A supplier of drive units sells to builders of industrial robots. It needs a servo motor with a holding brake for the wrist joints of a six-axis arm. Builders fit the motor in new arms, and their service crews change it on site, so it must bolt on, plug in and be set to its gear as one closed unit.

The motor closes an oil-filled aluminium gear case. Its seat is a flat face, 64 mm square, with a 38 mm opening. Four M6 screws with standard washers hold it on a 52 mm square, driven from behind. The arm's wheel fixes the output pinion: 11 teeth, normal module 0.7, pressure angle 20°, left-hand helix 20°, profile shift 0.3, teeth from 20.5 to 35 mm in front of the face.

The cabinet supplies three phases and 24 V DC for the brake. It reads a single-speed resolver (7 V, 10 kHz) and PTC thermistors. The harness ends beside the gear case in a nine-way keyed rectangular connector and a nine-way D-sub. The arm works in dust and oil mist.

The maker builds small electric motors and cannot grind or hone gear teeth.

| Need | Target or limit |
|---|---|
| Yearly volume | 4,000 |
| Torque, rated / peak | 0.8 / 2.4 N m |
| Speed, rated / top | 3,000 / 6,000 rpm |
| Supply | 200 V class, 320 W drawn |
| Holding torque, power off | at least 1.5 N m |
| Brake release | down to 21.6 V, hot |
| Slide on the face to set backlash | at least 0.8 mm each way |
| Length behind the face | at most 170 mm |
| Reach from the axis, cable side | at most 55 mm |
| Other three sides | within the 64 mm square |
| Mass | at most 2.2 kg |
| Bearing life at rated torque and speed | 20,000 h |
| Surroundings | up to 40 °C |

The designer's answer:

### Loads from a very small pinion

The pitch diameter is 11 × 0.7 / cos 20° = 8.19 mm. At 2.4 N m the teeth carry 586 N round the pinion. With the separating force that makes 628 N across the shaft, and the helix adds 213 N along it, reversing with the torque. The middle of the teeth lies 27.75 mm before the mounting face, so the front bearing works against a long overhang.

Rated power is 0.8 × 314 = 251 W at the shaft. The 320 W limit leaves 69 W for losses.

### Three choices that set the layout

| Choice | Taken | Alternative, and why it loses |
|---|---|---|
| Brake | Between rotor and rear bearing. Bearing centres are 120.8 mm apart; the front one carries 628 × 163.05 / 120.8 = 848 N | Behind the rear bearing: easier to reach, but the span loses 27 mm and the front load rises to about 910 N |
| Stator | Toothed star in a separate yoke; wound bobbins slide on from outside | One-piece sheets wound through the slot mouths: the bare tubes of neighbouring bobbins stand only 2.7 mm apart at the inner end, and a winding needle would need most of that |
| Pinion | Separate, pressed into the shaft | Cut on the shaft: a 40 mm hob cutting 1.6 mm deep runs out over 8 mm, and that neck doubles the lever from mid-tooth to the shaft |

### Pinion, shaft and bearings

The pinion is hobbed from end to end. Its rear 16 mm is ground down to 8.02 mm lands that press into the shaft, so the full tooth section continues to the mouth of the fit. With the load at the outer end of the teeth, bending there is 628 × 14.5 mm on a 6.86 mm root, or 287 MPa, reversing with every turn. That the case-hardened 16MnCr5 lasts isn't shown: its fatigue strength has to be worked out with the notches of the tooth roots and the fit's edge. The fit is estimated to slip at 12 N m, still to be tested. The flanks stay as hobbed and hardened, with 0.06 mm taken off for backlash.

The front bearing is a 6003, held both ways because the thrust reverses: by a shoulder and circlip on the shaft, and a shoulder and screwed plate in the flange. The rear 6000 floats against a wave washer. At rated torque the front bearing sees 283 N across it and up to 71 + 40 N along it, the 40 N from the washer, which together count as about 374 N. With a rating near 6 kN, (6,000 / 374)³ million turns is about 23,000 h at 3,000 rpm.

### Torque in a 62 mm body

The stator bore is 29 mm and the stack 58.8 mm, so 0.8 N m asks for 10 kPa of shear at the gap. Each of the twelve coils has 50 turns of 0.475 mm wire. The estimate is 0.87 N m at 1.8 A and 2.55 N m at 5.4 A, to be tested. It implies 88 V between phases at 3,000 rpm and 175 V at 6,000, so top speed comes at reduced torque.

Twelve teeth and eight poles cog every 15°, so the two magnet rows are offset by 7.5°. A glass-fibre band 0.15 mm thick holds the magnets. At 6,000 rpm each 4.6 g magnet pulls about 23 N, which puts 8 × 23 / 2π = 29 N in the band over 29.4 × 0.15 mm, or 6.6 MPa. The running gap is 0.35 mm.

Heat is the hard part. A phase has about 28 m of wire, 3.8 Ω when hot, so the copper loses 3 × 1.8² × 3.8 = 37 W, and the brake coil adds 11 W. The body's sides, about 0.039 m², shed only some 0.39 W/K to still air. Most of the heat must leave through potting, housing and flange into the gear case. Three thermistors, one on each phase, guard the winding.

The 320 W limit sets the length of the stack. At 42 mm, with 70 turns of 0.4 mm wire, the copper would lose 55 W. With the brake that leaves 3 W of the 69 for iron, bearings and seal, or 0.01 N m of drag at 314 rad/s, and the lip seal alone takes nearly three times as much. At 58.8 mm, 50 turns give the same torque and voltage, and 69 − 37 − 11 = 21 W are left. A lip that presses with 8 N at a friction of 0.4 drags 8 × 0.4 × 0.0085 = 0.027 N m, or 9 W; 0.41 kg of stator sheets at about 15 W/kg take 6 W, and the bearings some 2 W. That is 17 W, and 316 W drawn. With only 4 W spare, I am holding back release until measured drag and iron loss show that this is enough.

### Holding with the power off

Six springs press an armature, friction disc and fixed plate together with 146 N, or 140 N when worn. Two faces at a mean radius of 17.4 mm hold 140 × 2 × 0.0174 × 0.35 = 1.7 N m. The 1.5 N m target needs a friction of 0.31, which the bakelite grade must prove.

Spacers 7.0 mm long, less a 3.0 mm disc and a 3.8 mm armature, set the 0.2 mm gap. Hot, at 21.6 V and with 0.3 mm of gap, the coil is estimated to pull 170 N.

### Keeping oil out and letting the motor slide

An O-ring of 41 × 3 mm sits in a 2.3 mm groove, squeezed by 0.7 mm. Its inner wall, 41.2 mm across, still surrounds the 38 mm opening after the motor has slid. Mounting holes of 7.8 mm give M6 screws 0.9 mm each way, and 14 mm spot faces let the 12 mm washers move with them. The body's corners are relieved for heads and key. A 17 × 30 × 7 fluororubber lip seal runs at 5.3 m/s at top speed. That asks for a track hardened to 55 HRC, which the shaft in the model doesn't have yet.

### Angle signal and leads

The size 15 resolver sits behind the rear bearing. A flat in line with the rotor's keyway sets it to the magnets, and slotted ears trim it by 7° each way.

Both leads leave forward through moulded caps. Each jacket has a crimped hexagon trapped in its cap against pull, push and twist. The power lead parts at an eight-way connector under its cap; the earth core runs unbroken to a screw on the housing. The feedback lead unplugs at the resolver.

### Pieces

| Piece | Material | Process, and what it asks |
|---|---|---|
| Flange, rear shield | A356 | Gravity die-cast, machined; draft and 1 mm stock |
| Housing | 6063-T6 | Extruded, bored; constant section with four screw ports |
| Rear cover | A380 | Die-cast; rim and pad milled |
| Shaft | 42CrMo4 | Turned, seats ground |
| Pinion | 16MnCr5 | Hobbed, case-hardened, lands ground |
| Star, yoke, rotor sheets, 168 each | M270-35A | Stamped, bonded |
| Balance rings, exit sleeves | Brass C360 | Turned |
| Bobbins | PA6-GF30 V0 | Moulded round their pins |
| Connection board | FR4 | Etched, four layers |
| Brake body | 11SMnPb30 | Turned, milled |
| Armature, fixed plate | S235 | Laser-cut, ground flat |
| Friction disc | Bakelite | Pressed, faced, square milled |
| Brake hub | C45 | Turned, flats milled |
| Brake and resolver spacers | Stainless 303 | Turned |
| Brake springs | Spring steel | Coiled |
| Bearing clamp plate | S355 | Laser-cut |
| Through screws, M3 × 139 | 23MnB4 | Headed to order; longer than stock |
| Exit caps | PBT-GF30 V0 | Moulded, one slide |
| Exit gaskets | NBR | Die-cut |

Bearings, seals, magnets, resolver, brake coil, plugs and other screws are bought.

### Assembly and service

1. Slide the wound poles onto the star, shrink on the yoke, solder the board, shrink on the housing and pot.
2. Build the rotor on the shaft, band it and press on the brake hub.
3. Clamp the front bearing in the flange, press in the rotor and fit the circlip.
4. Slide the stator over the rotor in a fixture that holds the shaft between centres.
5. Fit the shield with its brake released, then the four through screws.
6. Fit the resolver, cover, power exit and seals.

Lifting the cover exposes the resolver, and the power cap its connector. Reaching the brake means taking off the shield.

### Check against the brief

| Target | Verdict |
|---|---|
| 4,000 a year | Processes chosen for it; not costed |
| 0.8 / 2.4 N m | To be tested; heat decides the rated figure, and the pinion's fatigue strength is still to be worked out |
| 3,000 / 6,000 rpm | To be tested |
| 200 V, 320 W | To be tested; 316 W by the sum: copper and brake take 48 of the 69 W, and seal, iron and bearings about 17 |
| Hold 1.5 N m | To be tested; 1.7 N m at friction 0.35 |
| Release at 21.6 V | To be tested; 170 N against 140 N estimated |
| Slide 0.8 mm | Met at nominal size, (7.8 − 6) / 2 = 0.9 mm; the holes still need a position tolerance that keeps within the spare 0.1 mm |
| Length 170 mm | Met, 169.3 mm |
| Cable side 55 mm | Met, 48.7 mm |
| Other sides | Met by the body, inside the flange. The power lead as drawn arches 64 mm from the axis, and the feedback lead also leaves the square: reroute both, or agree their paths with the buyer |
| 2.2 kg | To be weighed; estimated at 1.98 to 2.18 kg, which leaves next to nothing spare. The stack's last 16.8 mm account for 0.28 kg of it |
| Bearings 20,000 h | Not shown: about 23,000 h on a smooth load, but 5% more load undoes it. The unground teeth's dynamic load must be worked out; it may call for a larger front bearing |
| 40 °C | Not shown: still air alone would mean a rise of 65 / 0.39 = 167 K. Work out the path into the gear case, at a case temperature from the buyer, then test |
| Oil and dust | To be tested, once the shaft's seal track is hardened |
| Pinion, screws, connectors | Met as drawn: 11 teeth as specified, 20.5 to 35 mm before the face; M6 on 52 mm; nine-way plug and D-sub |

Weak spots still open: the brake is estimated to stop releasing at a gap of about 0.34 mm, so the number of stops it lasts must be calculated. Closed, it lets the shaft rock about 1.3°; the buyer has yet to say whether the arm allows that. The stator's shrink fits need lamination dies that hold 0.01 mm. Unground pinion flanks will be noisier than ground ones.

design.py (build123d, millimetres) builds the pieces and their assembly, and ends with product, the parts list, where each made piece names the folder of its shop programs. Its other words: bodies: what moves as one, the first standing still; joins: how the copies of a body hold; joints: a tree, each at 0 in the pose drawn; after: joints that move first; stops: copies that meet at the end of a range; springs: their two ends; cables: drawn only; order: each copy with the way it comes from, and how far; show: about six seconds of the product at work; stands: false if it is held, hung or bolted down; mounted: what a wall, door or bench holds; part_of: the larger machine; in_place: wound, tied or threaded where it sits; yearly: how many are made in a year; spec: the ratings, loads, sizes and flows of such a product; drives: what moves each axis; tolerances: datums, sizes and fits that matter, by piece. Part 1 of 3:

FILE: design.py
"""Robot wrist servo motor with helical pinion, spring brake and resolver.

Pieces are built along z, which runs from the mounting face to the rear. A station is a distance behind that face.
"""

import math

from build123d import *


# Mounting flange
FLANGE = 64
FLANGE_T = 7
FLANGE_CORNER = 3
FLANGE_EDGE = 0.7
MOUNT_PITCH = 52
MOUNT_HOLE = 7.8
MOUNT_CHAMFER = 0.5
SPOT_FACE_D, SPOT_FACE_DEEP = 14, 1  # lets the motor slide under M6 washers, ISO 7089, to set the backlash
FACE_RING = (41, 3)  # O-ring against the gear case: bore, cord
FACE_GROOVE_BORE, FACE_GROOVE_D, FACE_GROOVE_DEEP = 41.2, 49, 2.3  # the ring is stretched onto the groove's inner wall
SEAL_D, SEAL_W = 30, 7  # shaft seal DIN 3760 17 x 30 x 7
SEAL_SEAT = 7.5
WEB_BORE = 26

# Gravity die castings
DRAFT_OUT, DRAFT_IN = 2, 3
CAST_STOCK = 1
RIB_W = 7
POCKET_R = 1.5
FLANGE_POCKET = (20, 24.5)  # radii
SHIELD_POCKET = (16.5, 24.5)
SHIELD_POCKET_DEEP = 11

# Screws and lead-ins
M3, M3_CORE, M3_CLEAR = 3, 2.5, 3.4
M4, M4_CORE = 4, 3.3
SCREW_HEADS = {M3: (5.5, 2.5), M4: (7, 3)}  # ISO 4762: head, key
TAP_DEEP, DRILL_DEEP = 7, 8.5
BUTTON_HEAD = (5.7, 1.65, 2)  # ISO 7380 M3: head, its height, key
LEAD_IN = 0.5

# Housing
BODY = 62
RELIEF_R = 6  # clears the heads of the mounting screws
BODY_EDGE_R = 1.5
HOUSING_AT, HOUSING_L = 12, 122.3
FRONT_REGISTER, HOUSING_BORE = 55, 56
SPIGOT_PLAY = 0.02  # the two registers centre the rotor in the stator; the front one closes by 0.015 when the housing is shrunk on
TIE_R, TIE_ANGLE, TIE_PORT = 32, 31, 3.8
TIE_L, TIE_THREAD = 139, 12
FRONT_RING, BODY_RING = (52, 1.5), (53, 1.5)
RING_GROOVE_W, RING_GROOVE_DEEP, RING_LAND = 2.1, 1.15, 1.5
WINDOW_AT, WINDOW_L, WINDOW_W = 105.8, 22, 8
EARTH_AT, EARTH_Y, EARTH_TURN = 120.3, 10, 15
LOCK_WASHER = (3.6, 6.2, 0.8)  # DIN 127 B M3, pressed flat

# Bearings: bore, outside, width, inner ring's shoulder
FRONT_BEARING = (17, 35, 10, 22.8)  # 6003 C3
REAR_BEARING = (10, 26, 8, 15.1)  # 6000 C3
FRONT_BEARING_AT = 9.5
CLAMP_AT = FRONT_BEARING_AT + FRONT_BEARING[2]
CLAMP_NIP = 0.2  # the outer ring, which may be 0.12 narrow, stands proud of its hub; the screws get 0.6 N m
CLAMP_D, CLAMP_BORE, CLAMP_T, CLAMP_SCREW_R = 51, 30, 2.5, 21.5
CIRCLIP_GROOVE, CIRCLIP_SLOT, CIRCLIP_T = 16.2, 1.1, 1  # DIN 471 17 x 1
WAVE_D, WAVE_BORE, WAVE_T, WAVE_HIGH = 25.6, 21.4, 0.3, 1.4

# Pinion, left-handed
TEETH, MODULE, HELIX, SHIFT, PRESSURE_ANGLE, BACKLASH = 11, 0.7, 20, 0.3, 20, 0.06
PITCH_D = TEETH * MODULE / math.cos(math.radians(HELIX))
TIP_D = PITCH_D + 2 * MODULE * (1 + SHIFT)
ROOT_D = TIP_D - 4.5 * MODULE
PINION_TIP, TEETH_L, TOOTH_TURN = -35, 14.5, 7
CENTRE_D, CENTRE_MOUTH, CENTRE_DEEP = 2.5, 4.4, 5
STUB_D, STUB_L, STUB_PRESS = 8, 16, 0.02  # the teeth run on into the shaft, ground down to lands

# Stator
SLOTS, SHEET, SHEETS = 12, 0.35, 168  # each stack is built to its height within 0.2; varnish and strip take a few sheets off this count
STACK = SHEET * SHEETS
STACK_AT = 30
STATOR_BORE, BRIDGE, TOOTH_W = 29, 0.5, 3.8
YOKE_BORE, STAR_PRESS, SHRINK_FIT = 51, 0.02, 0.1  # the loosest housing grips up to 130 C; above that, dog, pin and resin hold the stack
NIB_D, NIB_PLAY = 1.6, 0.2  # clocks the star in the yoke
STATOR_SCREW_L, DOG_D, DOG_L, DOG_PLAY = 5, 2.5, 1.25, 0.1  # ISO 4028 M4; its dog keys the yoke
STATOR_SCREW_AT, DOG_TIP = STACK_AT + STACK - 1.5, 26.8
STATOR_PIN_D, STATOR_PIN_L, STATOR_PIN_HEAD = 2, 6, (3.5, 1.2)  # ISO 8746; stands behind the yoke
STATOR_PIN_AT, STATOR_PIN_Y = STACK_AT + STACK + 0.3 + STATOR_PIN_D / 2, -7.3
PUNCH_R = 0.2
BOBBIN_WALL, BOBBIN_PLAY, BOBBIN_END_PLAY, BOBBIN_DRAFT = 0.8, 0.07, 0.25, 0.6
COIL_IN, COIL_OUT = 15.9, 23.6  # the winding room along the tooth; it would hold 55 turns
COIL_GAP = 0.2  # to the middle of the slot
LINER_T, LINER_L, LINER_FLAPS = 0.13, STACK + 6, (2.2, 4.6)  # its flaps end this far from the tooth's middle
CHEEK_L = STACK + 9.4
TERMINAL_T, TERMINAL_W, POST_W = 2.2, 9, 3
PIN_D, PIN_L, PIN_DEEP, PIN_X, PIN_Y = 1, 6, 3.3, 24.7, 3
WIRE_D = 0.475
POTTING_BORE, POTTING_FRONT, POTTING_REAR = 29.4, 5.2, 3.7  # it stands so far before and behind the stack
BOARD_AT, BOARD_D, BOARD_BORE, BOARD_T = STACK_AT + STACK + 5.5, 54, 31, 1.6
BOARD_HOLE = 1.4
LEAD_PAD_R, LEAD_PAD_ANGLES = 17.5, (-17, 0, 17)
SENSOR_ANGLES, SENSOR_R, SENSOR_NOTCH = (30, 60, 90), 17.6, 2.6  # one thermistor on each phase

# Rotor
POLES, ROW_SKEW = 8, 7.5
MAGNET_SEAT, BOND_LINE = 22, 0.05
CORE_D, CORE_BORE, CORE_PLAY = MAGNET_SEAT - 2 * BOND_LINE, 15, 0.05
MAGNET_T, MAGNET_EDGE, MAGNET_SPAN = 3, 1.2, 41
RIDGE_W, RIDGE_H = 0.6, 0.5
BAND_T = 0.15
KEY_W, KEY_DEEP, KEY_PLAY = 3, 1.2, 0.05
BALANCE_D, BALANCE_T = 28.6, 3  # the rings stand over the band, and keep it off the stator on the way in

# Rear shield
SHIELD_SPIGOT, SHIELD_T, COVER_PILOT_H = 5, 15.5, 1
SHIELD_AT = HOUSING_AT + HOUSING_L - SHIELD_SPIGOT
REAR_BEARING_AT = SHIELD_AT + 2
WAVE_AT = REAR_BEARING_AT + REAR_BEARING[2]
LIP_BORE = 20

# Brake. Hot, at 21.6 V and with its gap worn to 0.3, the coil pulls 170 N against 140 N of springs.
BRAKE_D, BRAKE_BORE, BRAKE_L = 52, 13.5, 17.5
BRAKE_PILOT_BORE, BRAKE_PILOT_H = 20, 1.5
BRAKE_AT = SHIELD_AT - BRAKE_L
BRAKE_GROOVE, BRAKE_GROOVE_DEEP = (13, 19.5), 14
BRAKE_SCREW_R, BRAKE_TAP_DEEP, BRAKE_DRILL_DEEP = 22.7, 6, 7.5
BRAKE_NOTCH = 3
BRAKE_GAP = 0.2
ARMATURE_T, DISC_T, FIXED_T, FIXED_D = 3.8, 3, 2.3, 54
ARMATURE_AT = BRAKE_AT - BRAKE_GAP - ARMATURE_T
DISC_AT = ARMATURE_AT - DISC_T
FIXED_AT = DISC_AT - FIXED_T
DISC_D, DISC_PLAY, DISC_DRAFT, DISC_CORNER_R = 39.6, 0.1, 1, 1.5
DISC_BOSS_D, DISC_BOSS_L = 27, 3.5
TRACK_BORE, DISC_RELIEF = 30, 0.4  # the disc rubs on its outer bands only
HUB_FLATS, HUB_FLAT_L, HUB_D, HUB_BORE, HUB_L, HUB_PRESS = 17, 6, 22, 12.5, 9, 0.03
HUB_AT = ARMATURE_AT - 1.5 - HUB_L
SPACER_D, SPACER_BORE, SPACER_PLAY = 5, 3.2, 0.2
SPACER_L = BRAKE_AT - DISC_AT
SPRINGS, SPRING_D, SPRING_WIRE, SPRING_COILS, SPRING_FREE = 6, 4, 0.7, 7, 11.7
SPRING_POCKET_D, SPRING_POCKET_DEEP = 4.2, 9
SPRING_L = SPRING_POCKET_DEEP + BRAKE_GAP

# Resolver, size 15
RESOLVER_D, RESOLVER_L, RESOLVER_BORE, RESOLVER_ROTOR_D = 37, 16, 8, 20
RESOLVER_AT, RESOLVER_SEAT, RESOLVER_EAR_T, RESOLVER_SCREW_R = SHIELD_AT + SHIELD_T - 1, 2, 2, 21.7
RESOLVER_TEETH = 14
RESOLVER_FLAT, RESOLVER_FLAT_L, RESOLVER_PLAY = 3.5, 8, 0.02  # in line with the keyway, it clocks the resolver to the magnets
SOCKET, SOCKET_X, SOCKET_Z = (5.4, 8, 5.6), 20.2, RESOLVER_L - 2  # six ways, on the resolver's side
SOCKET_PLUG, SOCKET_PLUG_X, SOCKET_DEEP = (3.1, 7, 4.1), 20.6, 4
SLEEVE_D, SLEEVE_L = 13.5, RESOLVER_AT - WAVE_AT
BOLT_WASHER = (4.3, 12, 1.6)  # DIN 7349
EAR_WASHER = (3.2, 6, 0.5)  # ISO 7092
LOOP_R = 21  # the leads go half round the resolver, so that the cover lifts off

# Rear cover
COVER_AT = SHIELD_AT + SHIELD_T
COVER_D, COVER_BORE, COVER_L, COVER_WALL, COVER_EDGE_R = 57.5, 52, 24.5, 2.5, 3.5
COVER_PLAY, COVER_DRAFT = 0.1, 1.5
COVER_LEAD_IN = 0.3  # clears the fillet at the root of the shield's pilot
EAR_W, EAR_T = 7, 3
PAD_X, PAD_W, PAD_STOCK = 29, 26, 0.9
PAD_HOLE, PAD_HOLE_AT = 5, 14
BUSH_BORE, BUSH_GRIP, BUSH_L, BUSH_BARB, BUSH_HEAD = 3.8, 4, 4.8, 0.3, (6.5, 0.8)

# Shaft
COLLAR_D, COLLAR_END = 14, PINION_TIP + TEETH_L
NOSE_AT, NOSE_D, NOSE_L = -8, 16, 1
TRACK_D = 16.97  # 17 h9: the bearing slides over the seal's track without marking it
SHOULDER_D = 20.5
CORE_SEAT = (STACK_AT - BALANCE_T, STACK_AT + STACK + BALANCE_T + 0.5)
SHAFT_END = RESOLVER_AT + RESOLVER_L - 0.5
BOLT_TAP_DEEP, BOLT_DRILL_DEEP = 10, 12.5

# Cable exits: length, width at the base and at the top, height, screw offset; the grommet's hole, its height, bore, flange and flange thickness;
# the lead, which stretches its grommet, its clamp's hexagon, and the rib behind that
CAP_WALL, CAP_SEAT, CAP_NOTCH, CAP_DRAFT = 1.5, 2.5, 6.2, 1
GASKET_T, GASKET_SQUEEZED, GASKET_WEB = 2, 1.6, 3
LIMITER_D, LIMITER_BORE, LIMITER_HOLE = 4.5, 3.2, 4.7  # the screws clamp these sleeves, not the plastic
LIMITER_L = GASKET_SQUEEZED + CAP_SEAT
POWER_CAP = dict(length=46, base=35, top=23, high=16.1, screw=11.5, hole=10, up=7.4, bore=7, flange=14, lip=2, lead=7.5, hexagon=12, rib=1.2)
FEEDBACK_CAP = dict(length=20, base=25, top=18, high=11.2, screw=8, hole=6, up=4.9, bore=4, flange=9, lip=1.5, lead=4.3, hexagon=8, rib=2)
POWER_CAP_AT, FEEDBACK_CAP_AT = 104.8, COVER_AT + 12.5
POWER_LEAD_D, FEEDBACK_LEAD_D = POWER_CAP["lead"], FEEDBACK_CAP["lead"]
FERRULE_L, FERRULE_T, HEXAGON_T = 5, 0.5, 1
TRAP_T, TRAP_PLAY, TRAP_DRAFT = 1.2, 0.2, 0.5

# In-line connector under the power exit, 2 x 4 ways
LINK_H, LINK_W, LINK_WALL, LINK_PITCH = 7.4, 12.6, 0.7, 3
LINK_PLUG_L, LINK_NOSE, LINK_SOCKET_L, LINK_CAVITY = 8, 5, 12, (2.2, 3)
LINK_AT, LINK_X = 98.8, BODY / 2 + GASKET_SQUEEZED + POWER_CAP["high"] - CAP_WALL - LINK_H / 2

# Plugs
DSUB_L, DSUB_W, DSUB_T, DSUB_HOLES, DSUB_PITCH = 30.8, 12.5, 0.8, 25, (2.77, 2.84)  # DIN 41652, shell E
DSUB_MOUTH, DSUB_BACK = 6, 4
DSUB_DIMPLE_PITCH, DSUB_DIMPLE_R, DSUB_DIMPLE_DEEP = 3.8, 0.8, 0.2
PLUG_L, PLUG_W, PLUG_H, PLUG_SHROUD, PLUG_PITCH = 17.6, 14, 29.3, 7, (4.6, 4)
PLUG_BAND, PLUG_STEP = 10.5, 0.2
DSUB_PLACE = Location((12.3, -11.4, 60.3), (9, -5, -22))
PLUG_PLACE = Location((-37.95, -38.75, 7.95), (-43, -1, 55))

MOTOR = Location((0, 0, FLANGE / 2), (-90, 0, 0))
MIN_Z = (Align.CENTER, Align.CENTER, Align.MIN)
MAX_Z = (Align.CENTER, Align.CENTER, Align.MAX)


def tan(degrees):
    return math.tan(math.radians(degrees))


def polar(radius, degrees):
    return radius * math.cos(math.radians(degrees)), radius * math.sin(math.radians(degrees))


def circle_of(radius, count, start=0):
    return [polar(radius, start + 360 * k / count) for k in range(count)]


MOUNT_SPOTS = [(x * MOUNT_PITCH / 2, y * MOUNT_PITCH / 2) for x, y in ((1, 1), (-1, 1), (-1, -1), (1, -1))]
TIE_SPOTS = circle_of(TIE_R, 4, TIE_ANGLE)
COVER_SPOTS = circle_of(TIE_R, 4, -TIE_ANGLE)
CLAMP_SPOTS = circle_of(CLAMP_SCREW_R, 3)
BRAKE_SPOTS = circle_of(BRAKE_SCREW_R, 3)
SPACER_SPOTS = circle_of(BRAKE_SCREW_R, 3, 60)
SPRING_SPOTS = circle_of(BRAKE_SCREW_R, SPRINGS, 30)
RESOLVER_SPOTS = circle_of(RESOLVER_SCREW_R, 2, 90)
PIN_ANGLE, PIN_R = math.degrees(math.atan2(PIN_Y, PIN_X)), math.hypot(PIN_X, PIN_Y)
DSUB_PINS = [(side * DSUB_PITCH[1] / 2, (top - k) * DSUB_PITCH[0]) for side, top in ((1, 2), (-1, 1.5)) for k in range(3)]
PLUG_PINS = [(u * PLUG_PITCH[0], v * PLUG_PITCH[1]) for u, v in ((1, -1), (1, 0), (1, 1), (-1, 1), (-1, -1), (0, 1), (0, 0), (-1, 0))]


def half_section(points):
    """A closed outline of (diameter, z) corners, to revolve about z."""
    with BuildSketch(Plane.XZ) as section:
        with BuildLine():
            Polyline(*[(d / 2, z) for d, z in points], close=True)
        make_face()
    return section.sketch


def ring(bore, outside, length, edge=0):
    with BuildPart() as part:
        with BuildSketch():
            Circle(outside / 2)
            Circle(bore / 2, mode=Mode.SUBTRACT)
        extrude(amount=length)
        if edge:
            chamfer(part.edges().filter_by(GeomType.CIRCLE), edge)
    return part.part


def tapped_hole(d, core, tapped, drilled):
    """A blind thread that runs down from z = 0, with its core hole and the drill's point."""
    with BuildPart() as hole:
        revolve(half_section([(0, 0), (d, 0), (d, -tapped), (core, -tapped), (core, -drilled), (0, -drilled - core / 2 / tan(70))]), Axis.Z)
    return hole.part


def body_outline(z=0, grow=0):
    """The motor's square section with its four corners relieved."""
    with BuildSketch(Plane.XY.offset(z)) as outline:
        Rectangle(BODY + 2 * grow, BODY + 2 * grow)
        with GridLocations(MOUNT_PITCH + 2 * RELIEF_R, MOUNT_PITCH + 2 * RELIEF_R, 2, 2):
            RectangleRounded(4 * RELIEF_R - 2 * grow, 4 * RELIEF_R - 2 * grow, RELIEF_R - grow, mode=Mode.SUBTRACT)
        fillet([v for v in outline.vertices() if max(abs(v.X), abs(v.Y)) > BODY / 2 + grow - 0.01], BODY_EDGE_R + grow)
    return outline.sketch


def cored_pockets(mouth, floor, radii):
    """Three kidney pockets between a hub, a rim and the ribs that take screws."""
    with BuildPart() as pockets:
        with BuildSketch(Plane.XY.offset(mouth)) as outline:
            Circle(radii[1])
            Circle(radii[0], mode=Mode.SUBTRACT)
            with PolarLocations(sum(radii) / 2, 3):
                Rectangle(radii[0], RIB_W, mode=Mode.SUBTRACT)
            fillet(outline.vertices(), POCKET_R + 0.5)
        extrude(amount=floor - mouth, taper=DRAFT_IN)
        fillet(pockets.edges().filter_by_position(Axis.Z, floor - 0.01, floor + 0.01), POCKET_R - 0.3)
    return pockets.part


def spigot(d, tip, seat):
    """Corners of a spigot with its lead-in and O-ring groove, from its tip to the face that it seats on."""
    way, d = math.copysign(1, seat - tip), d - SPIGOT_PLAY
    near, far, floor = tip + way * RING_LAND, tip + way * (RING_LAND + RING_GROOVE_W), d - 2 * RING_GROOVE_DEEP
    return [(d - 2 * LEAD_IN, tip), (d, tip + way * LEAD_IN), (d, near), (floor, near), (floor, far), (d, far), (d, seat)]


# ---------------------------------------------------------------- frame

HUB_END = CLAMP_AT - CLAMP_NIP


def flange_outline():
    with BuildSketch() as outline:
        Rectangle(FLANGE, FLANGE)
        chamfer(outline.vertices(), FLANGE_CORNER)
    return outline.sketch


def flange_casting():
    """The flange behind its mounting face as it leaves the die."""
    neck, top = HOUSING_AT - FLANGE_T, HUB_END + CAST_STOCK
    seal, web, seat = (d - 2 * CAST_STOCK for d in (SEAL_D, WEB_BORE, FRONT_BEARING[1]))
    with BuildPart() as casting:
        extrude(flange_outline(), amount=FLANGE_T, taper=DRAFT_OUT)
        extrude(body_outline(FLANGE_T, neck * tan(DRAFT_OUT)), amount=neck + CAST_STOCK, taper=DRAFT_OUT)
        with BuildSketch(Plane.XY.offset(HOUSING_AT)):
            Circle(FRONT_REGISTER / 2 + CAST_STOCK + 0.3)
        extrude(amount=top - HOUSING_AT, taper=DRAFT_OUT)
        add(cored_pockets(top, FLANGE_T, FLANGE_POCKET), mode=Mode.SUBTRACT)
        revolve(half_section([(0, 0), (seal, 0), (seal - 0.7, SEAL_SEAT - CAST_STOCK), (web - 0.4, SEAL_SEAT - CAST_STOCK),
                              (web, FRONT_BEARING_AT + CAST_STOCK), (seat - 1, FRONT_BEARING_AT + CAST_STOCK), (seat, top), (0, top)]), Axis.Z, mode=Mode.SUBTRACT)
    return casting.part


def make_flange():
    seat = FRONT_BEARING[1]
    with BuildPart() as flange:
        add(flange_casting())
        chamfer(flange.faces().sort_by(Axis.Z)[0].outer_wire().edges(), FLANGE_EDGE)
        # seal bore, bearing seat, hub face, spigot and the housing's seat
        revolve(half_section([(0, 0), (SEAL_D + 0.4, 0), (SEAL_D, LEAD_IN), (SEAL_D, SEAL_SEAT), (WEB_BORE, SEAL_SEAT), (WEB_BORE, FRONT_BEARING_AT),
                              (seat, FRONT_BEARING_AT), (seat, HUB_END - LEAD_IN), (seat + 2 * LEAD_IN, HUB_END), *spigot(FRONT_REGISTER, HUB_END, HOUSING_AT),
                              (2 * FLANGE, HOUSING_AT), (2 * FLANGE, HUB_END + 2), (0, HUB_END + 2)]), Axis.Z, mode=Mode.SUBTRACT)
        add(ring(FACE_GROOVE_BORE, FACE_GROOVE_D, FACE_GROOVE_DEEP), mode=Mode.SUBTRACT)
        with Locations(*MOUNT_SPOTS):
            Cylinder(MOUNT_HOLE / 2, FLANGE_T, align=MIN_Z, mode=Mode.SUBTRACT)
            Cone(MOUNT_HOLE / 2 + MOUNT_CHAMFER, MOUNT_HOLE / 2, MOUNT_CHAMFER, align=MIN_Z, mode=Mode.SUBTRACT)
        with Locations(*[(x, y, FLANGE_T - SPOT_FACE_DEEP) for x, y in MOUNT_SPOTS]):
            Cylinder(SPOT_FACE_D / 2, HOUSING_AT, align=MIN_Z, mode=Mode.SUBTRACT)
        with Locations(*[(x, y, HOUSING_AT) for x, y in TIE_SPOTS], *[(x, y, HUB_END) for x, y in CLAMP_SPOTS]):
            add(tapped_hole(M3, M3_CORE, TAP_DEEP, DRILL_DEEP), mode=Mode.SUBTRACT)
    return flange.part


HOUSING_LEAD = 1.5  # 20 degree lead-in for the O-rings
HOUSING_BORE_LINE = [(FRONT_REGISTER + 1, 0), (FRONT_REGISTER, HOUSING_LEAD), (FRONT_REGISTER, STACK_AT - HOUSING_AT), (HOUSING_BORE, STACK_AT - HOUSING_AT),
                     (HOUSING_BORE, HOUSING_L - HOUSING_LEAD), (HOUSING_BORE + 1, HOUSING_L)]
HOUSING_TAPS = [(POWER_CAP["screw"], POWER_CAP_AT - HOUSING_AT), (-POWER_CAP["screw"], POWER_CAP_AT - HOUSING_AT), (EARTH_Y, EARTH_AT - HOUSING_AT)]


def make_housing():
    with BuildPart() as housing:
        with BuildSketch():
            add(body_outline())
            with Locations(*TIE_SPOTS):
                Circle(TIE_PORT / 2, mode=Mode.SUBTRACT)
        extrude(amount=HOUSING_L)
        revolve(half_section([(0, 0), *HOUSING_BORE_LINE, (0, HOUSING_L)]), Axis.Z, mode=Mode.SUBTRACT)
        # window for the leads, threads for the exit cap, the earth screw and the stator screw, and the stator pin's hole
        with BuildSketch(Plane.YZ.offset(BODY / 2)):
            with Locations((0, WINDOW_AT - HOUSING_AT)):
                SlotOverall(WINDOW_L, WINDOW_W, rotation=90)
            with Locations(*HOUSING_TAPS):
                Circle(M3 / 2)
            with Locations((0, STATOR_SCREW_AT - HOUSING_AT)):
                Circle(M4 / 2)
            with Locations((STATOR_PIN_Y, STATOR_PIN_AT - HOUSING_AT)):
                Circle(STATOR_PIN_D / 2)
        extrude(amount=-BODY / 4, mode=Mode.SUBTRACT)
    return housing.part


SHIELD_TOP = SHIELD_T + COVER_PILOT_H
SHIELD_FLOOR = WAVE_AT + WAVE_HIGH - SHIELD_AT
SHIELD_RESOLVER = RESOLVER_AT - SHIELD_AT - 0.3  # the resolver seats on its ears, clear of this floor
COVER_GROOVE = sum(BODY_RING)  # mean diameter


def shield_casting():
    """The rear shield in front of the cover's seat as it leaves the die."""
    plate, top = SHIELD_T - SHIELD_SPIGOT, SHIELD_TOP + CAST_STOCK
    seat, lip, recess = (d - 2 * CAST_STOCK for d in (REAR_BEARING[1], LIP_BORE, RESOLVER_D))
    with BuildPart() as casting:
        extrude(body_outline(SHIELD_T, plate * tan(DRAFT_OUT)), amount=-plate - CAST_STOCK, taper=DRAFT_OUT)
        with BuildSketch(Plane.XY.offset(SHIELD_SPIGOT)):
            Circle(HOUSING_BORE / 2 + CAST_STOCK + 0.2)
        extrude(amount=-SHIELD_SPIGOT - CAST_STOCK, taper=DRAFT_OUT)
        with BuildSketch(Plane.XY.offset(SHIELD_T)):
            Circle(COVER_BORE / 2 + CAST_STOCK + 0.1)
        extrude(amount=top - SHIELD_T, taper=DRAFT_IN)
        add(cored_pockets(-CAST_STOCK, SHIELD_POCKET_DEEP, SHIELD_POCKET), mode=Mode.SUBTRACT)
        revolve(half_section([(0, -CAST_STOCK), (seat, -CAST_STOCK), (seat - 1.2, SHIELD_FLOOR - CAST_STOCK), (lip, SHIELD_FLOOR - CAST_STOCK),
                              (lip - 0.5, SHIELD_RESOLVER + CAST_STOCK), (recess - 0.2, SHIELD_RESOLVER + CAST_STOCK), (recess, top), (0, top)]), Axis.Z, mode=Mode.SUBTRACT)
    return casting.part


def make_rear_shield():
    seat, pilot = REAR_BEARING[1], COVER_BORE - COVER_PLAY
    with BuildPart() as shield:
        add(shield_casting())
        # turned all over, but for the outline and the pockets
        revolve(half_section([(seat + 2 * LEAD_IN, 0), *spigot(HOUSING_BORE, 0, SHIELD_SPIGOT), (2 * BODY, SHIELD_SPIGOT), (2 * BODY, SHIELD_T), (pilot, SHIELD_T),
                              (pilot, SHIELD_TOP - 0.3), (pilot - 0.6, SHIELD_TOP), (RESOLVER_D + 0.6, SHIELD_TOP), (RESOLVER_D, SHIELD_TOP - 0.3),
                              (RESOLVER_D, SHIELD_RESOLVER), (LIP_BORE, SHIELD_RESOLVER), (LIP_BORE, SHIELD_FLOOR), (seat, SHIELD_FLOOR), (seat, LEAD_IN)]), Axis.Z, mode=Mode.INTERSECT)
        with BuildSketch(Plane.XY.offset(SHIELD_T)):
            Circle((COVER_GROOVE + RING_GROOVE_W) / 2)
            Circle((COVER_GROOVE - RING_GROOVE_W) / 2, mode=Mode.SUBTRACT)
        extrude(amount=-RING_GROOVE_DEEP, mode=Mode.SUBTRACT)
        with Locations(*TIE_SPOTS, *BRAKE_SPOTS):
            Cylinder(M3_CLEAR / 2, SHIELD_TOP, align=MIN_Z, mode=Mode.SUBTRACT)
        with Locations(*[(x, y, SHIELD_POCKET_DEEP) for x, y in RESOLVER_SPOTS]):
            Cylinder(M3 / 2, SHIELD_TOP, align=MIN_Z, mode=Mode.SUBTRACT)
        with Locations(*[(x, y, SHIELD_T) for x, y in COVER_SPOTS]):
            add(tapped_hole(M3, M3_CORE, TAP_DEEP - 1, DRILL_DEEP - 1), mode=Mode.SUBTRACT)
    return shield.part


COVER_RECESS = COVER_PILOT_H + M3 + 0.5  # also clears the heads of the brake screws
COVER_EXIT = FEEDBACK_CAP_AT - COVER_AT


def cover_outside():
    """The cover above its rim as it leaves the die, before it is hollowed."""
    with BuildPart() as casting:
        with BuildSketch():
            Circle(COVER_D / 2)
        extrude(amount=COVER_L, taper=COVER_DRAFT)
        fillet(casting.edges().group_by(Axis.Z)[-1], COVER_EDGE_R)
        with BuildSketch():  # pad for the feedback exit
            with Locations((PAD_X + PAD_STOCK, 0)):
                RectangleRounded(14, PAD_W + 0.6, 1, align=(Align.MAX, Align.CENTER))
        extrude(amount=COVER_L - 1.5, taper=COVER_DRAFT)
        with BuildSketch():  # ears
            with PolarLocations(TIE_R - 2, 4, -TIE_ANGLE):
                SlotCenterToCenter(4, EAR_W)
        extrude(amount=EAR_T, taper=DRAFT_IN)
    return casting.part


def cover_room():
    with BuildPart() as room:
        with BuildSketch():
            Circle(COVER_BORE / 2 - 0.3)
        extrude(amount=COVER_L - COVER_WALL, taper=2)
        fillet(room.edges().group_by(Axis.Z)[-1], POCKET_R)
    return room.part


def make_rear_cover():
    with BuildPart() as cover:
        add(cover_outside())
        add(cover_room(), mode=Mode.SUBTRACT)
        Cylinder(COVER_BORE / 2, COVER_RECESS, align=MIN_Z, mode=Mode.SUBTRACT)
        Cone(COVER_BORE / 2 + COVER_LEAD_IN, COVER_BORE / 2, COVER_LEAD_IN, align=MIN_Z, mode=Mode.SUBTRACT)
        with Locations(*COVER_SPOTS):
            Cylinder(M3_CLEAR / 2, EAR_T, align=MIN_Z, mode=Mode.SUBTRACT)
        with BuildSketch(Plane.YZ.offset(PAD_X)):
            Rectangle(PAD_W + 0.8, 2 * COVER_L)
        extrude(amount=4, mode=Mode.SUBTRACT)
        with BuildSketch(Plane.YZ.offset(PAD_X)):
            with Locations((0, PAD_HOLE_AT)):
                Circle(PAD_HOLE / 2)
            with Locations((FEEDBACK_CAP["screw"], COVER_EXIT), (-FEEDBACK_CAP["screw"], COVER_EXIT)):
                Circle(M3 / 2)
        extrude(amount=-PAD_X / 2, mode=Mode.SUBTRACT)
    return cover.part


def make_bearing_clamp_plate():
    with BuildPart() as plate:
        with BuildSketch():
            Circle(CLAMP_D / 2)
            Circle(CLAMP_BORE / 2, mode=Mode.SUBTRACT)
            with Locations(*CLAMP_SPOTS):
                Circle(M3_CLEAR / 2, mode=Mode.SUBTRACT)
        extrude(amount=CLAMP_T)
    return plate.part


# ---------------------------------------------------------------- rotor

JOURNAL_D, REAR_JOURNAL_D = FRONT_BEARING[0] + 0.005, REAR_BEARING[0] + 0.004  # k5
NECK_D, HUB_NECK_D = CORE_BORE - 0.2, HUB_BORE - 0.2
RESOLVER_SEAT_D = RESOLVER_BORE - RESOLVER_PLAY
KEYWAY = (STACK_AT - 0.2, HUB_AT + 0.5)  # centres of its round ends
TRACK_END = FRONT_BEARING_AT - CIRCLIP_SLOT / 2
STUB_HOLE_DEEP = STUB_L + 2.5

# the shaft's outline, from its shoulder to each end
SHAFT_FRONT = [(SHOULDER_D, CLAMP_AT), (JOURNAL_D, CLAMP_AT), (JOURNAL_D, TRACK_END), (TRACK_D, TRACK_END), (TRACK_D, NOSE_AT + NOSE_L),
               (NOSE_D, NOSE_AT), (COLLAR_D, NOSE_AT), (COLLAR_D, COLLAR_END + LEAD_IN), (COLLAR_D - 2 * LEAD_IN, COLLAR_END)]
SHAFT_REAR = [(SHOULDER_D, CORE_SEAT[0]), (CORE_BORE, CORE_SEAT[0]), (CORE_BORE, CORE_SEAT[1]), (NECK_D, CORE_SEAT[1] + LEAD_IN),
              (NECK_D, HUB_AT), (HUB_BORE + HUB_PRESS, HUB_AT), (HUB_BORE + HUB_PRESS, HUB_AT + HUB_L), (HUB_NECK_D, HUB_AT + HUB_L + LEAD_IN),
              (HUB_NECK_D, REAR_BEARING_AT), (REAR_JOURNAL_D, REAR_BEARING_AT), (REAR_JOURNAL_D, RESOLVER_AT - 1.5), (REAR_JOURNAL_D - 0.6, RESOLVER_AT - 0.7),
              (RESOLVER_SEAT_D, RESOLVER_AT - 0.7), (RESOLVER_SEAT_D, SHAFT_END - LEAD_IN), (RESOLVER_SEAT_D - 2 * LEAD_IN, SHAFT_END)]


def make_shaft():
    with BuildPart() as shaft:
        revolve(half_section([(0, COLLAR_END), *SHAFT_FRONT[::-1], *SHAFT_REAR, (0, SHAFT_END)]), Axis.Z)
        with Locations((0, 0, FRONT_BEARING_AT - CIRCLIP_SLOT)):
            add(ring(CIRCLIP_GROOVE, SHOULDER_D, CIRCLIP_SLOT), mode=Mode.SUBTRACT)
        # seat of the pinion's stub
        revolve(half_section([(0, COLLAR_END), (STUB_D + 0.6, COLLAR_END), (STUB_D, COLLAR_END + 0.3), (STUB_D, COLLAR_END + STUB_L + 1), (STUB_D - 0.2, COLLAR_END + STUB_L + 1),
                              (STUB_D - 0.2, COLLAR_END + STUB_HOLE_DEEP), (0, COLLAR_END + STUB_HOLE_DEEP + (STUB_D - 0.2) / 2 / tan(70))]), Axis.Z, mode=Mode.SUBTRACT)
        with BuildSketch(Plane.YZ.offset(CORE_BORE / 2 - KEY_DEEP)):
            with Locations((0, sum(KEYWAY) / 2)):
                SlotCenterToCenter(KEYWAY[1] - KEYWAY[0], KEY_W, rotation=90)
        extrude(amount=2 * KEY_DEEP, mode=Mode.SUBTRACT)
        with Locations((RESOLVER_FLAT, 0, SHAFT_END)):
            Box(RESOLVER_BORE, RESOLVER_BORE, RESOLVER_FLAT_L, align=(Align.MIN, Align.CENTER, Align.MAX), mode=Mode.SUBTRACT)
        with Locations((0, 0, SHAFT_END)):
            add(tapped_hole(M4, M4_CORE, BOLT_TAP_DEEP, BOLT_DRILL_DEEP), mode=Mode.SUBTRACT)
            Cone(M4 / 2, M4 / 2 + 0.4, 0.4 / tan(30), align=MAX_Z, mode=Mode.SUBTRACT)
    return shaft.part


def pinion_section():
    """The involute teeth in the transverse plane, one of them centred on x."""
    pressure = math.atan(tan(PRESSURE_ANGLE) / math.cos(math.radians(HELIX)))
    base = PITCH_D / 2 * math.cos(pressure)
    half = (math.pi / 2 + 2 * SHIFT * tan(PRESSURE_ANGLE) - BACKLASH / MODULE) / TEETH + math.tan(pressure) - pressure
    radii = [base + (TIP_D / 2 - base) * (k / 4) ** 1.5 for k in range(5)]
    flank = [(r, math.degrees(half - math.tan(math.acos(base / r)) + math.acos(base / r))) for r in radii]
    pitch, root, foot = 360 / TEETH, ROOT_D / 2, flank[0][1]
    with BuildSketch() as section:
        with BuildLine():
            for k in range(TEETH):
                at = k * pitch
                Spline(*[polar(r, at - a) for r, a in flank])
                ThreePointArc(polar(TIP_D / 2, at - flank[-1][1]), polar(TIP_D / 2, at), polar(TIP_D / 2, at + flank[-1][1]))
                Spline(*[polar(r, at + a) for r, a in flank[::-1]])
                Line(polar(base, at + foot), polar(root, at + foot + 1))
                ThreePointArc(polar(root, at + foot + 1), polar(root, at + pitch / 2), polar(root, at + pitch - foot - 1))
                Line(polar(root, at + pitch - foot - 1), polar(base, at + pitch - foot))
        make_face()
    return section.face()


def make_pinion():
    """Hobbed from end to end, so that its core has no notch where it leaves the shaft. The flanks are not honed after hardening."""
    end, stub = TEETH_L + STUB_L, STUB_D + STUB_PRESS
    twist = math.degrees(end * tan(HELIX) / (PITCH_D / 2))
    with BuildPart() as pinion:
        add(Solid.extrude_linear_with_rotation(pinion_section(), (0, 0, 0), (0, 0, end), -twist))
        revolve(half_section([(COLLAR_D, TEETH_L), (stub, TEETH_L), (stub, end - 1), (stub - 0.6, end), (stub - 0.6, end + 1), (COLLAR_D, end + 1)]), Axis.Z, mode=Mode.SUBTRACT)
        revolve(half_section([(0, 0), (CENTRE_MOUTH, 0), (CENTRE_D, (CENTRE_MOUTH - CENTRE_D) / 2 / tan(30)), (CENTRE_D, CENTRE_DEEP),
                              (0, CENTRE_DEEP + CENTRE_D / 2 / tan(70))]), Axis.Z, mode=Mode.SUBTRACT)
        revolve(half_section([(0, end), (CENTRE_D, end), (0, end - CENTRE_D / 2 / tan(30))]), Axis.Z, mode=Mode.SUBTRACT)  # second centre
    return pinion.part


def core_outline():
    """Ridges place the magnets. The key stands half the skew off a pole, so the turned-over second row is skewed."""
    with BuildSketch() as outline:
        Circle(CORE_D / 2)
        with PolarLocations(CORE_D / 2, POLES, 180 / POLES + ROW_SKEW / 2):
            Rectangle(2 * RIDGE_H, RIDGE_W)
        fillet([v for v in outline.vertices() if math.hypot(v.X, v.Y) > CORE_D / 2 + RIDGE_H / 2], PUNCH_R)
    return outline.sketch


def make_rotor_lamination():
    with BuildPart() as lamination:
        with BuildSketch():
            add(core_outline())
            Circle((CORE_BORE + CORE_PLAY) / 2, mode=Mode.SUBTRACT)
            with Locations((CORE_BORE / 2 - KEY_DEEP + 0.3, 0)):
                RectangleRounded(2 * KEY_DEEP, KEY_W - KEY_PLAY, PUNCH_R, align=(Align.MIN, Align.CENTER))
        extrude(amount=SHEET)
    return lamination.part


def make_balance_ring():
    return ring(CORE_BORE + CORE_PLAY, BALANCE_D, BALANCE_T, LEAD_IN)


def magnet_outline():
    core, half = MAGNET_SEAT / 2, MAGNET_SPAN / 2
    with BuildSketch() as outline:
        with BuildLine():
            ThreePointArc(polar(core, -half), (core, 0), polar(core, half))
            Line(polar(core, half), polar(core + MAGNET_EDGE, half))
            ThreePointArc(polar(core + MAGNET_EDGE, half), (core + MAGNET_T, 0), polar(core + MAGNET_EDGE, -half))
            Line(polar(core + MAGNET_EDGE, -half), polar(core, -half))
        make_face()
    return outline.sketch


def make_magnet():
    with BuildPart() as magnet:
        extrude(magnet_outline(), amount=STACK / 2)
    return magnet.part


def make_magnet_resin():
    """The bond line under each magnet, and what is squeezed up between them."""
    with BuildPart() as bond:
        for row in range(2):
            with BuildSketch(Plane.XY.offset(row * STACK / 2).rotated((0, 0, -row * ROW_SKEW))):
                Circle(MAGNET_SEAT / 2 + MAGNET_EDGE - 0.2)
                add(core_outline(), mode=Mode.SUBTRACT)
                with PolarLocations(0, POLES, ROW_SKEW / 2):
                    add(magnet_outline(), mode=Mode.SUBTRACT)
            extrude(amount=STACK / 2)
    return bond.part


def make_magnet_band():
    return ring(MAGNET_SEAT + 2 * MAGNET_T, MAGNET_SEAT + 2 * (MAGNET_T + BAND_T), STACK)


# ---------------------------------------------------------------- stator

def star_outline():
    with BuildSketch() as outline:
        Circle(STATOR_BORE / 2 + BRIDGE)
        with PolarLocations(0, SLOTS):
            Rectangle(YOKE_BORE, TOOTH_W, align=(Align.MIN, Align.CENTER))
        Circle((YOKE_BORE + STAR_PRESS) / 2, mode=Mode.INTERSECT)
    return outline.sketch


def make_star_lamination():
    with BuildPart() as lamination:
        with BuildSketch() as sheet:
            add(star_outline())
            fillet([v for v in sheet.vertices() if math.hypot(v.X, v.Y) > COIL_OUT], PUNCH_R)
            with Locations((-YOKE_BORE / 2, 0)):
                Circle(NIB_D / 2)
            Circle(STATOR_BORE / 2, mode=Mode.SUBTRACT)
        extrude(amount=SHEET)
    return lamination.part


def make_yoke_lamination():
    with BuildPart() as lamination:
        with BuildSketch():
            Circle((HOUSING_BORE + SHRINK_FIT) / 2)
            Circle(YOKE_BORE / 2, mode=Mode.SUBTRACT)
            with Locations((-YOKE_BORE / 2, 0)):
                Circle((NIB_D + NIB_PLAY) / 2, mode=Mode.SUBTRACT)
            with Locations((DOG_TIP, 0)):  # groove for the stator screw
                RectangleRounded(DOG_D, DOG_D + DOG_PLAY, PUNCH_R, align=(Align.MIN, Align.CENTER), mode=Mode.SUBTRACT)
        extrude(amount=SHEET)
    return lamination.part


BOBBIN_IN, BOBBIN_OUT = COIL_IN - BOBBIN_WALL, COIL_OUT + BOBBIN_WALL
TUNNEL_PLAY = BOBBIN_PLAY + (BOBBIN_OUT - BOBBIN_IN) * tan(BOBBIN_DRAFT)  # a side, at its wide end
TUNNEL_W, TUNNEL_L = TOOTH_W + 2 * TUNNEL_PLAY, STACK + 2 * (TUNNEL_PLAY - BOBBIN_PLAY + BOBBIN_END_PLAY)
TUBE_W, TUBE_L = TUNNEL_W + 2 * BOBBIN_WALL, TUNNEL_L + 2 * BOBBIN_WALL
STACK_MID = STACK_AT + STACK / 2
BOBBIN_TOP = BOARD_AT - STACK_MID
CHEEK_IN, CHEEK_OUT = BOBBIN_IN - 0.08, BOBBIN_OUT + 0.12  # the cheeks' backs, with their draft


def flank(x):
    """Half the width of a wound pole at this place along the tooth."""
    return x * tan(180 / SLOTS) - COIL_GAP


def pole_outline(grow=0):
    """A wound pole, seen from its end."""
    half = [(CHEEK_IN, flank(CHEEK_IN)), (COIL_OUT, flank(COIL_OUT)), (CHEEK_OUT, flank(COIL_OUT))]
    with BuildSketch() as outline:
        Polygon(*[(x, -y) for x, y in half], *half[::-1], align=None)
        if grow:
            offset(amount=grow, kind=Kind.INTERSECTION)
    return outline.sketch


def drafted_block(x0, x1, wide, z0, z1):
    """A block that narrows to both sides of the parting plane y = 0."""
    with BuildPart() as block:
        with BuildSketch(Plane.XZ):
            with Locations((x0, z0)):
                Rectangle(x1 - x0, z1 - z0, align=(Align.MIN, Align.MIN))
        extrude(amount=wide / 2, both=True, taper=BOBBIN_DRAFT)
    return block.part


def tube_outline(x, grow):
    with BuildSketch(Plane.YZ.offset(x)) as outline:
        RectangleRounded(TUBE_W + 2 * grow, TUBE_L + 2 * grow, BOBBIN_WALL + grow)
    return outline.sketch


def bobbin_tunnel():
    """The tooth's way through the bobbin, drafted for a slide that leaves inward."""
    with BuildPart() as tunnel:
        with BuildSketch(Plane.YZ.offset(BOBBIN_IN - 1)):
            grow = 2 * tan(BOBBIN_DRAFT)
            Rectangle(TUNNEL_W + grow, TUNNEL_L + grow)
        extrude(amount=BOBBIN_OUT - BOBBIN_IN + 1.1, taper=BOBBIN_DRAFT)
    return tunnel.part


def bobbin_outside():
    with BuildPart() as bobbin:
        extrude(tube_outline(COIL_IN - 0.2, 0), amount=COIL_OUT - COIL_IN + 0.4)
        add(drafted_block(CHEEK_IN, COIL_IN, 2 * flank(COIL_IN), 1.5 - CHEEK_L / 2, CHEEK_L / 2 - 1.5))
        extrude(pole_outline(), amount=CHEEK_L, both=True, mode=Mode.INTERSECT)  # both cheeks end flush with the winding
        add(drafted_block(COIL_OUT, CHEEK_OUT, 2 * flank(COIL_OUT), -CHEEK_L / 2, CHEEK_L / 2))
        add(drafted_block(COIL_OUT, COIL_OUT + TERMINAL_T, TERMINAL_W, TUBE_L / 2, CHEEK_L / 2))  # the pins are moulded in
        add(drafted_block(COIL_OUT, COIL_OUT + TERMINAL_T, POST_W, CHEEK_L / 2 - 0.5, BOBBIN_TOP))  # keeps the board off the wire's ends
    return bobbin.part


def make_bobbin():
    with BuildPart() as bobbin:
        add(bobbin_outside())
        add(bobbin_tunnel(), mode=Mode.SUBTRACT)
        with Locations((PIN_X, PIN_Y, BOBBIN_TOP), (PIN_X, -PIN_Y, BOBBIN_TOP)):
            Cylinder(PIN_D / 2, PIN_DEEP, align=MAX_Z, mode=Mode.SUBTRACT)
    return bobbin.part


def coil_build(x):
    """How thick the winding lies at this place along the tooth."""
    return flank(x) - TUBE_W / 2


def make_coil():
    with BuildPart() as coil:
        loft([tube_outline(x, coil_build(x)) for x in (COIL_IN, COIL_OUT)], ruled=True)
        extrude(tube_outline(COIL_IN, 0), amount=COIL_OUT - COIL_IN, mode=Mode.SUBTRACT)
        # start and finish rise from the end turn, and are wrapped round the pins
        rise, level = COIL_OUT - 0.6, CHEEK_L / 2 + 0.1
        with Locations((0, PIN_Y, level), (0, -PIN_Y, level)):
            with Locations((rise, 0, WIRE_D)):
                Cylinder(WIRE_D / 2, 2, align=MAX_Z)
            with Locations(Location((rise, 0, WIRE_D / 2), (0, 90, 0))):
                Cylinder(0.45 * WIRE_D, PIN_X - rise, align=MIN_Z)
            with Locations((PIN_X, 0)):
                Cylinder(PIN_D / 2 + WIRE_D, WIRE_D, align=MIN_Z)
                Cylinder(PIN_D / 2, WIRE_D, align=MIN_Z, mode=Mode.SUBTRACT)
    return coil.part


def make_slot_liner():
    """Covers one side of a coil and is folded behind both cheeks, so that the way from wire to iron is 2.5 long at the least."""
    with BuildPart() as liner:
        with BuildSketch():
            add(pole_outline(LINER_T))
            add(pole_outline(), mode=Mode.SUBTRACT)
            with Locations((0, LINER_FLAPS[0])):
                Rectangle(YOKE_BORE, YOKE_BORE, align=(Align.MIN, Align.MIN), mode=Mode.INTERSECT)
            with Locations((CHEEK_OUT, 0)):
                Rectangle(BOBBIN_WALL, 2 * LINER_FLAPS[1], mode=Mode.SUBTRACT)
        extrude(amount=LINER_L / 2, both=True)
    return liner.part


SENSOR_SEAT = Location((SENSOR_R, 0, TUBE_L / 2 + coil_build(SENSOR_R)), (0, -180 / SLOTS, 0))


def make_potting_resin():
    """Cast round a mandrel. It bonds poles and stack to the housing, carries the winding's heat out, and leads the rotor in."""
    half = STACK / 2
    front, rear = -half - POTTING_FRONT, half + POTTING_REAR
    with BuildPart() as pole:  # the resin between the turns and under the liners is left out
        extrude(pole_outline(LINER_T), amount=LINER_L / 2, both=True)
        loft([tube_outline(x, coil_build(x)) for x in (COIL_IN - 0.2, COIL_OUT + 0.2)], ruled=True)
        add(bobbin_outside())
    with BuildPart() as resin:
        revolve(half_section([(POTTING_BORE, front + LEAD_IN), (POTTING_BORE + 2 * LEAD_IN, front), (FRONT_REGISTER, front), (FRONT_REGISTER, -half), (YOKE_BORE, -half),
                              (YOKE_BORE, half), (HOUSING_BORE, half), (HOUSING_BORE, rear), (POTTING_BORE, rear)]), Axis.Z)
        extrude(star_outline(), amount=half, both=True, mode=Mode.SUBTRACT)
        with PolarLocations(0, SLOTS):
            add(pole.part, mode=Mode.SUBTRACT)
        with Locations(*[Rot(0, 0, angle) * SENSOR_SEAT for angle in SENSOR_ANGLES]):
            add(make_thermistor(), mode=Mode.SUBTRACT)
        with Locations(Location((BODY / 2, STATOR_PIN_Y, STATOR_PIN_AT - STACK_MID), (0, 90, 0))):
            Cylinder(STATOR_PIN_D / 2 + 0.08, STATOR_PIN_L, align=MAX_Z, mode=Mode.SUBTRACT)
    return resin.part


def make_coil_pin():
    with BuildPart() as pin:
        Cylinder(PIN_D / 2, PIN_L, align=MIN_Z)
    return pin.part


def make_connection_board():
    with BuildPart() as board:
        with BuildSketch():
            Circle(BOARD_D / 2)
            Circle(BOARD_BORE / 2, mode=Mode.SUBTRACT)
            with Locations(*[Rot(0, 0, angle) * Pos(SENSOR_R - 2, 0) for angle in SENSOR_ANGLES]):  # the thermistors' leads pass here
                SlotCenterToCenter(4, SENSOR_NOTCH, mode=Mode.SUBTRACT)
            with Locations(*circle_of(PIN_R, SLOTS, PIN_ANGLE), *circle_of(PIN_R, SLOTS, -PIN_ANGLE), *[polar(LEAD_PAD_R, a) for a in LEAD_PAD_ANGLES]):
                Circle(BOARD_HOLE / 2, mode=Mode.SUBTRACT)
        extrude(amount=BOARD_T)
    return board.part


def make_thermistor():
    with BuildPart() as bead:
        Box(2.4, 3, 1.4, align=MIN_Z)
        fillet(bead.edges().group_by(Axis.Z)[-1], 0.5)
    return bead.part


# ---------------------------------------------------------------- brake

BRAKE_PILOT_D = REAR_BEARING[1] - 0.1


def make_brake_body():
    end = BRAKE_L + BRAKE_PILOT_H
    with BuildPart() as body:
        revolve(half_section([(BRAKE_BORE, 0), (BRAKE_D - 0.6, 0), (BRAKE_D, 0.3), (BRAKE_D, BRAKE_L - 0.3), (BRAKE_D - 0.6, BRAKE_L), (BRAKE_PILOT_D, BRAKE_L),
                              (BRAKE_PILOT_D, end - 0.3), (BRAKE_PILOT_D - 0.6, end), (BRAKE_PILOT_BORE, end), (BRAKE_PILOT_BORE, BRAKE_L), (BRAKE_BORE, BRAKE_L)]), Axis.Z)
        add(ring(2 * BRAKE_GROOVE[0], 2 * BRAKE_GROOVE[1], BRAKE_GROOVE_DEEP), mode=Mode.SUBTRACT)
        with Locations((BRAKE_SCREW_R, 0)):  # the coil's leads leave here
            Box(10, BRAKE_NOTCH, BRAKE_NOTCH, align=MIN_Z, mode=Mode.SUBTRACT)
        with Locations(*SPRING_SPOTS):
            Cylinder(SPRING_POCKET_D / 2, SPRING_POCKET_DEEP, align=MIN_Z, mode=Mode.SUBTRACT)
        with Locations(*[Location((x, y, 0), (180, 0, 0)) for x, y in SPACER_SPOTS], *[Location((x, y, BRAKE_L)) for x, y in BRAKE_SPOTS]):
            add(tapped_hole(M3, M3_CORE, BRAKE_TAP_DEEP, BRAKE_DRILL_DEEP), mode=Mode.SUBTRACT)
    return body.part


def make_brake_coil():
    return ring(2 * BRAKE_GROOVE[0] + 0.2, 2 * BRAKE_GROOVE[1] - 0.2, BRAKE_GROOVE_DEEP - 0.5)


def make_brake_armature():
    with BuildPart() as armature:
        with BuildSketch() as plate:
            Circle(BRAKE_D / 2)
            with PolarLocations(BRAKE_SCREW_R + 3, 3, 60):  # the spacers guide it and take its torque
                SlotCenterToCenter(6, SPACER_D + SPACER_PLAY, mode=Mode.SUBTRACT)
            Circle(BRAKE_BORE / 2, mode=Mode.SUBTRACT)
        extrude(amount=ARMATURE_T)
    return armature.part

def make_brake_plate():
    with BuildPart() as plate:
        with BuildSketch():
            Circle(FIXED_D / 2)
            Circle(TRACK_BORE / 2, mode=Mode.SUBTRACT)
            with Locations(*SPACER_SPOTS):
                Circle(M3_CLEAR / 2, mode=Mode.SUBTRACT)
        extrude(amount=FIXED_T)
    return plate.part


def disc_hole(z, grow=0):
    with BuildSketch(Plane.XY.offset(z)) as outline:
        RectangleRounded(HUB_FLATS + DISC_PLAY + 2 * grow, HUB_FLATS + DISC_PLAY + 2 * grow, DISC_CORNER_R + grow)
    return outline.sketch


def disc_outside(stock=0):
    """Two rubbing bands, a thinner web, and a boss that reaches forward onto the hub."""
    rim, boss = (2 * length * tan(DISC_DRAFT) for length in (DISC_T, DISC_BOSS_L + DISC_RELIEF))
    web = TRACK_BORE - 2 * DISC_RELIEF
    with BuildPart() as disc:
        revolve(half_section([(0, -DISC_BOSS_L), (DISC_BOSS_D - boss, -DISC_BOSS_L), (DISC_BOSS_D, DISC_RELIEF), (web, DISC_RELIEF), (TRACK_BORE + 2 * stock, -stock), (DISC_D - rim, -stock),
                              (DISC_D, DISC_T + stock), (TRACK_BORE + 2 * stock, DISC_T + stock), (web, DISC_T - DISC_RELIEF), (0, DISC_T - DISC_RELIEF)]), Axis.Z)
    return disc.part


def make_friction_disc():
    with BuildPart() as disc:
        add(disc_outside())
        extrude(disc_hole(-DISC_BOSS_L), amount=DISC_BOSS_L + DISC_T, mode=Mode.SUBTRACT)
        chamfer(disc.faces().sort_by(Axis.Z)[0].inner_wires()[0].edges(), LEAD_IN)
    return disc.part


def make_brake_hub():
    with BuildPart() as hub:
        with Locations((0, 0, HUB_L)):
            Box(HUB_FLATS, HUB_FLATS, HUB_FLAT_L, align=MAX_Z)
        chamfer(hub.edges().group_by(Axis.Z)[-1], LEAD_IN)
        Cylinder(HUB_D, HUB_L - HUB_FLAT_L, align=MIN_Z)
        add(ring(HUB_BORE, HUB_D, HUB_L, LEAD_IN), mode=Mode.INTERSECT)
    return hub.part


def make_brake_spacer():
    return ring(SPACER_BORE, SPACER_D, SPACER_L)


def make_brake_spring():
    return ring(SPRING_D - 2 * SPRING_WIRE, SPRING_D, SPRING_L)


# ---------------------------------------------------------------- resolver

RESOLVER_STACK = (2.5, 7.5)  # the toothed core; the rotary transformer lies behind it
SOCKET_FLOOR = Plane((SOCKET_PLUG_X, SOCKET_DEEP - SOCKET[1] / 2, SOCKET_Z), x_dir=(1, 0, 0), z_dir=(0, -1, 0))


def keyed_outline(wide, high, key, play=0, plane=Plane.XY):
    """A plug's nose; one corner is cut off, so that it goes in one way only."""
    with BuildSketch(plane) as outline:
        Rectangle(wide + play, high + play)
        chamfer(max(outline.vertices(), key=lambda v: v.X + v.Y), key)
    return outline.sketch


def make_resolver_stator():
    with BuildPart() as stator:
        add(ring(RESOLVER_D - 2, RESOLVER_D - 0.03, RESOLVER_L))
        with BuildSketch(Plane.XY.offset(RESOLVER_STACK[0])):
            Circle(RESOLVER_D / 2 - 1)
            Circle(15.5, mode=Mode.SUBTRACT)
            with PolarLocations(13.5, RESOLVER_TEETH):
                Rectangle(6, 2)
        extrude(amount=RESOLVER_STACK[1] - RESOLVER_STACK[0])
        with Locations((0, 0, RESOLVER_L - 5)):
            add(ring(RESOLVER_ROTOR_D + 1, RESOLVER_D - 2, 5))
        with BuildSketch(Plane.XY.offset(RESOLVER_SEAT)):  # ears, slotted to set the commutation angle
            RectangleRounded(13, 2 * RESOLVER_SCREW_R + 7, 2)
            Circle(COVER_BORE / 2 - 1, mode=Mode.INTERSECT)
            Circle(RESOLVER_D / 2 - 1, mode=Mode.SUBTRACT)
            for angle in (90, 270):
                SlotArc(Edge.make_circle(RESOLVER_SCREW_R, start_angle=angle - 7, end_angle=angle + 7), M3_CLEAR - 0.2, mode=Mode.SUBTRACT)
        extrude(amount=RESOLVER_EAR_T)
        with Locations((SOCKET_X, 0, SOCKET_Z)):  # socket, with a window for the plug's barb
            Box(*SOCKET)
        extrude(keyed_outline(SOCKET_PLUG[0], SOCKET_PLUG[2], 0.7, 0.1, SOCKET_FLOOR), amount=SOCKET_DEEP, mode=Mode.SUBTRACT)
        with Locations(SOCKET_FLOOR.location * Pos(0, SOCKET[2] / 2, 2)):
            Box(1.6, 2, 1.7, mode=Mode.SUBTRACT)
    return stator.part


def make_resolver_plug():
    """Its nose lies at z = 0. The six contacts are left out."""
    wide, long, high = SOCKET_PLUG
    with BuildPart() as plug:
        extrude(keyed_outline(wide, high, 0.7), amount=long)
        with BuildSketch(Plane.YZ):
            Polygon((high / 2, 1.3), (high / 2 + 0.4, 2.4), (high / 2 + 0.4, 2.8), (high / 2, 2.8), align=None)
        extrude(amount=0.7, both=True)
    return plug.part


def make_resolver_winding():
    middle, stack = sum(RESOLVER_STACK) / 2, RESOLVER_STACK[1] - RESOLVER_STACK[0]
    with BuildPart() as winding:
        with BuildSketch(*[Plane((x, y, middle), x_dir=(-y, x, 0), z_dir=(x, y, 0)) for x, y in circle_of(11.5, RESOLVER_TEETH)]):
            RectangleRounded(4.4, stack + 3, 1.2)
            Rectangle(2, stack, mode=Mode.SUBTRACT)
        extrude(amount=3.5)
        with Locations((0, 0, RESOLVER_STACK[1] + 1)):  # links from coil to coil
            add(ring(28, 31, 1.5))
    return winding.part


def make_resolver_rotor():
    d, waist = RESOLVER_ROTOR_D, SLEEVE_D
    with BuildPart() as rotor:
        revolve(half_section([(RESOLVER_BORE, 0), (waist, 0), (waist, RESOLVER_STACK[0]), (d, RESOLVER_STACK[0]), (d, RESOLVER_STACK[1]), (waist, RESOLVER_STACK[1]),
                              (waist, RESOLVER_L - 5), (d, RESOLVER_L - 5), (d, RESOLVER_L), (RESOLVER_BORE, RESOLVER_L)]), Axis.Z)
        with Locations((RESOLVER_FLAT + RESOLVER_PLAY / 2, 0, RESOLVER_L)):  # flat in the bore
            Box(1, RESOLVER_BORE, RESOLVER_FLAT_L - 1, align=(Align.MIN, Align.CENTER, Align.MAX))
    return rotor.part


def make_resolver_spacer():
    return ring(REAR_BEARING[0] + 0.1, SLEEVE_D, SLEEVE_L, 0.3)
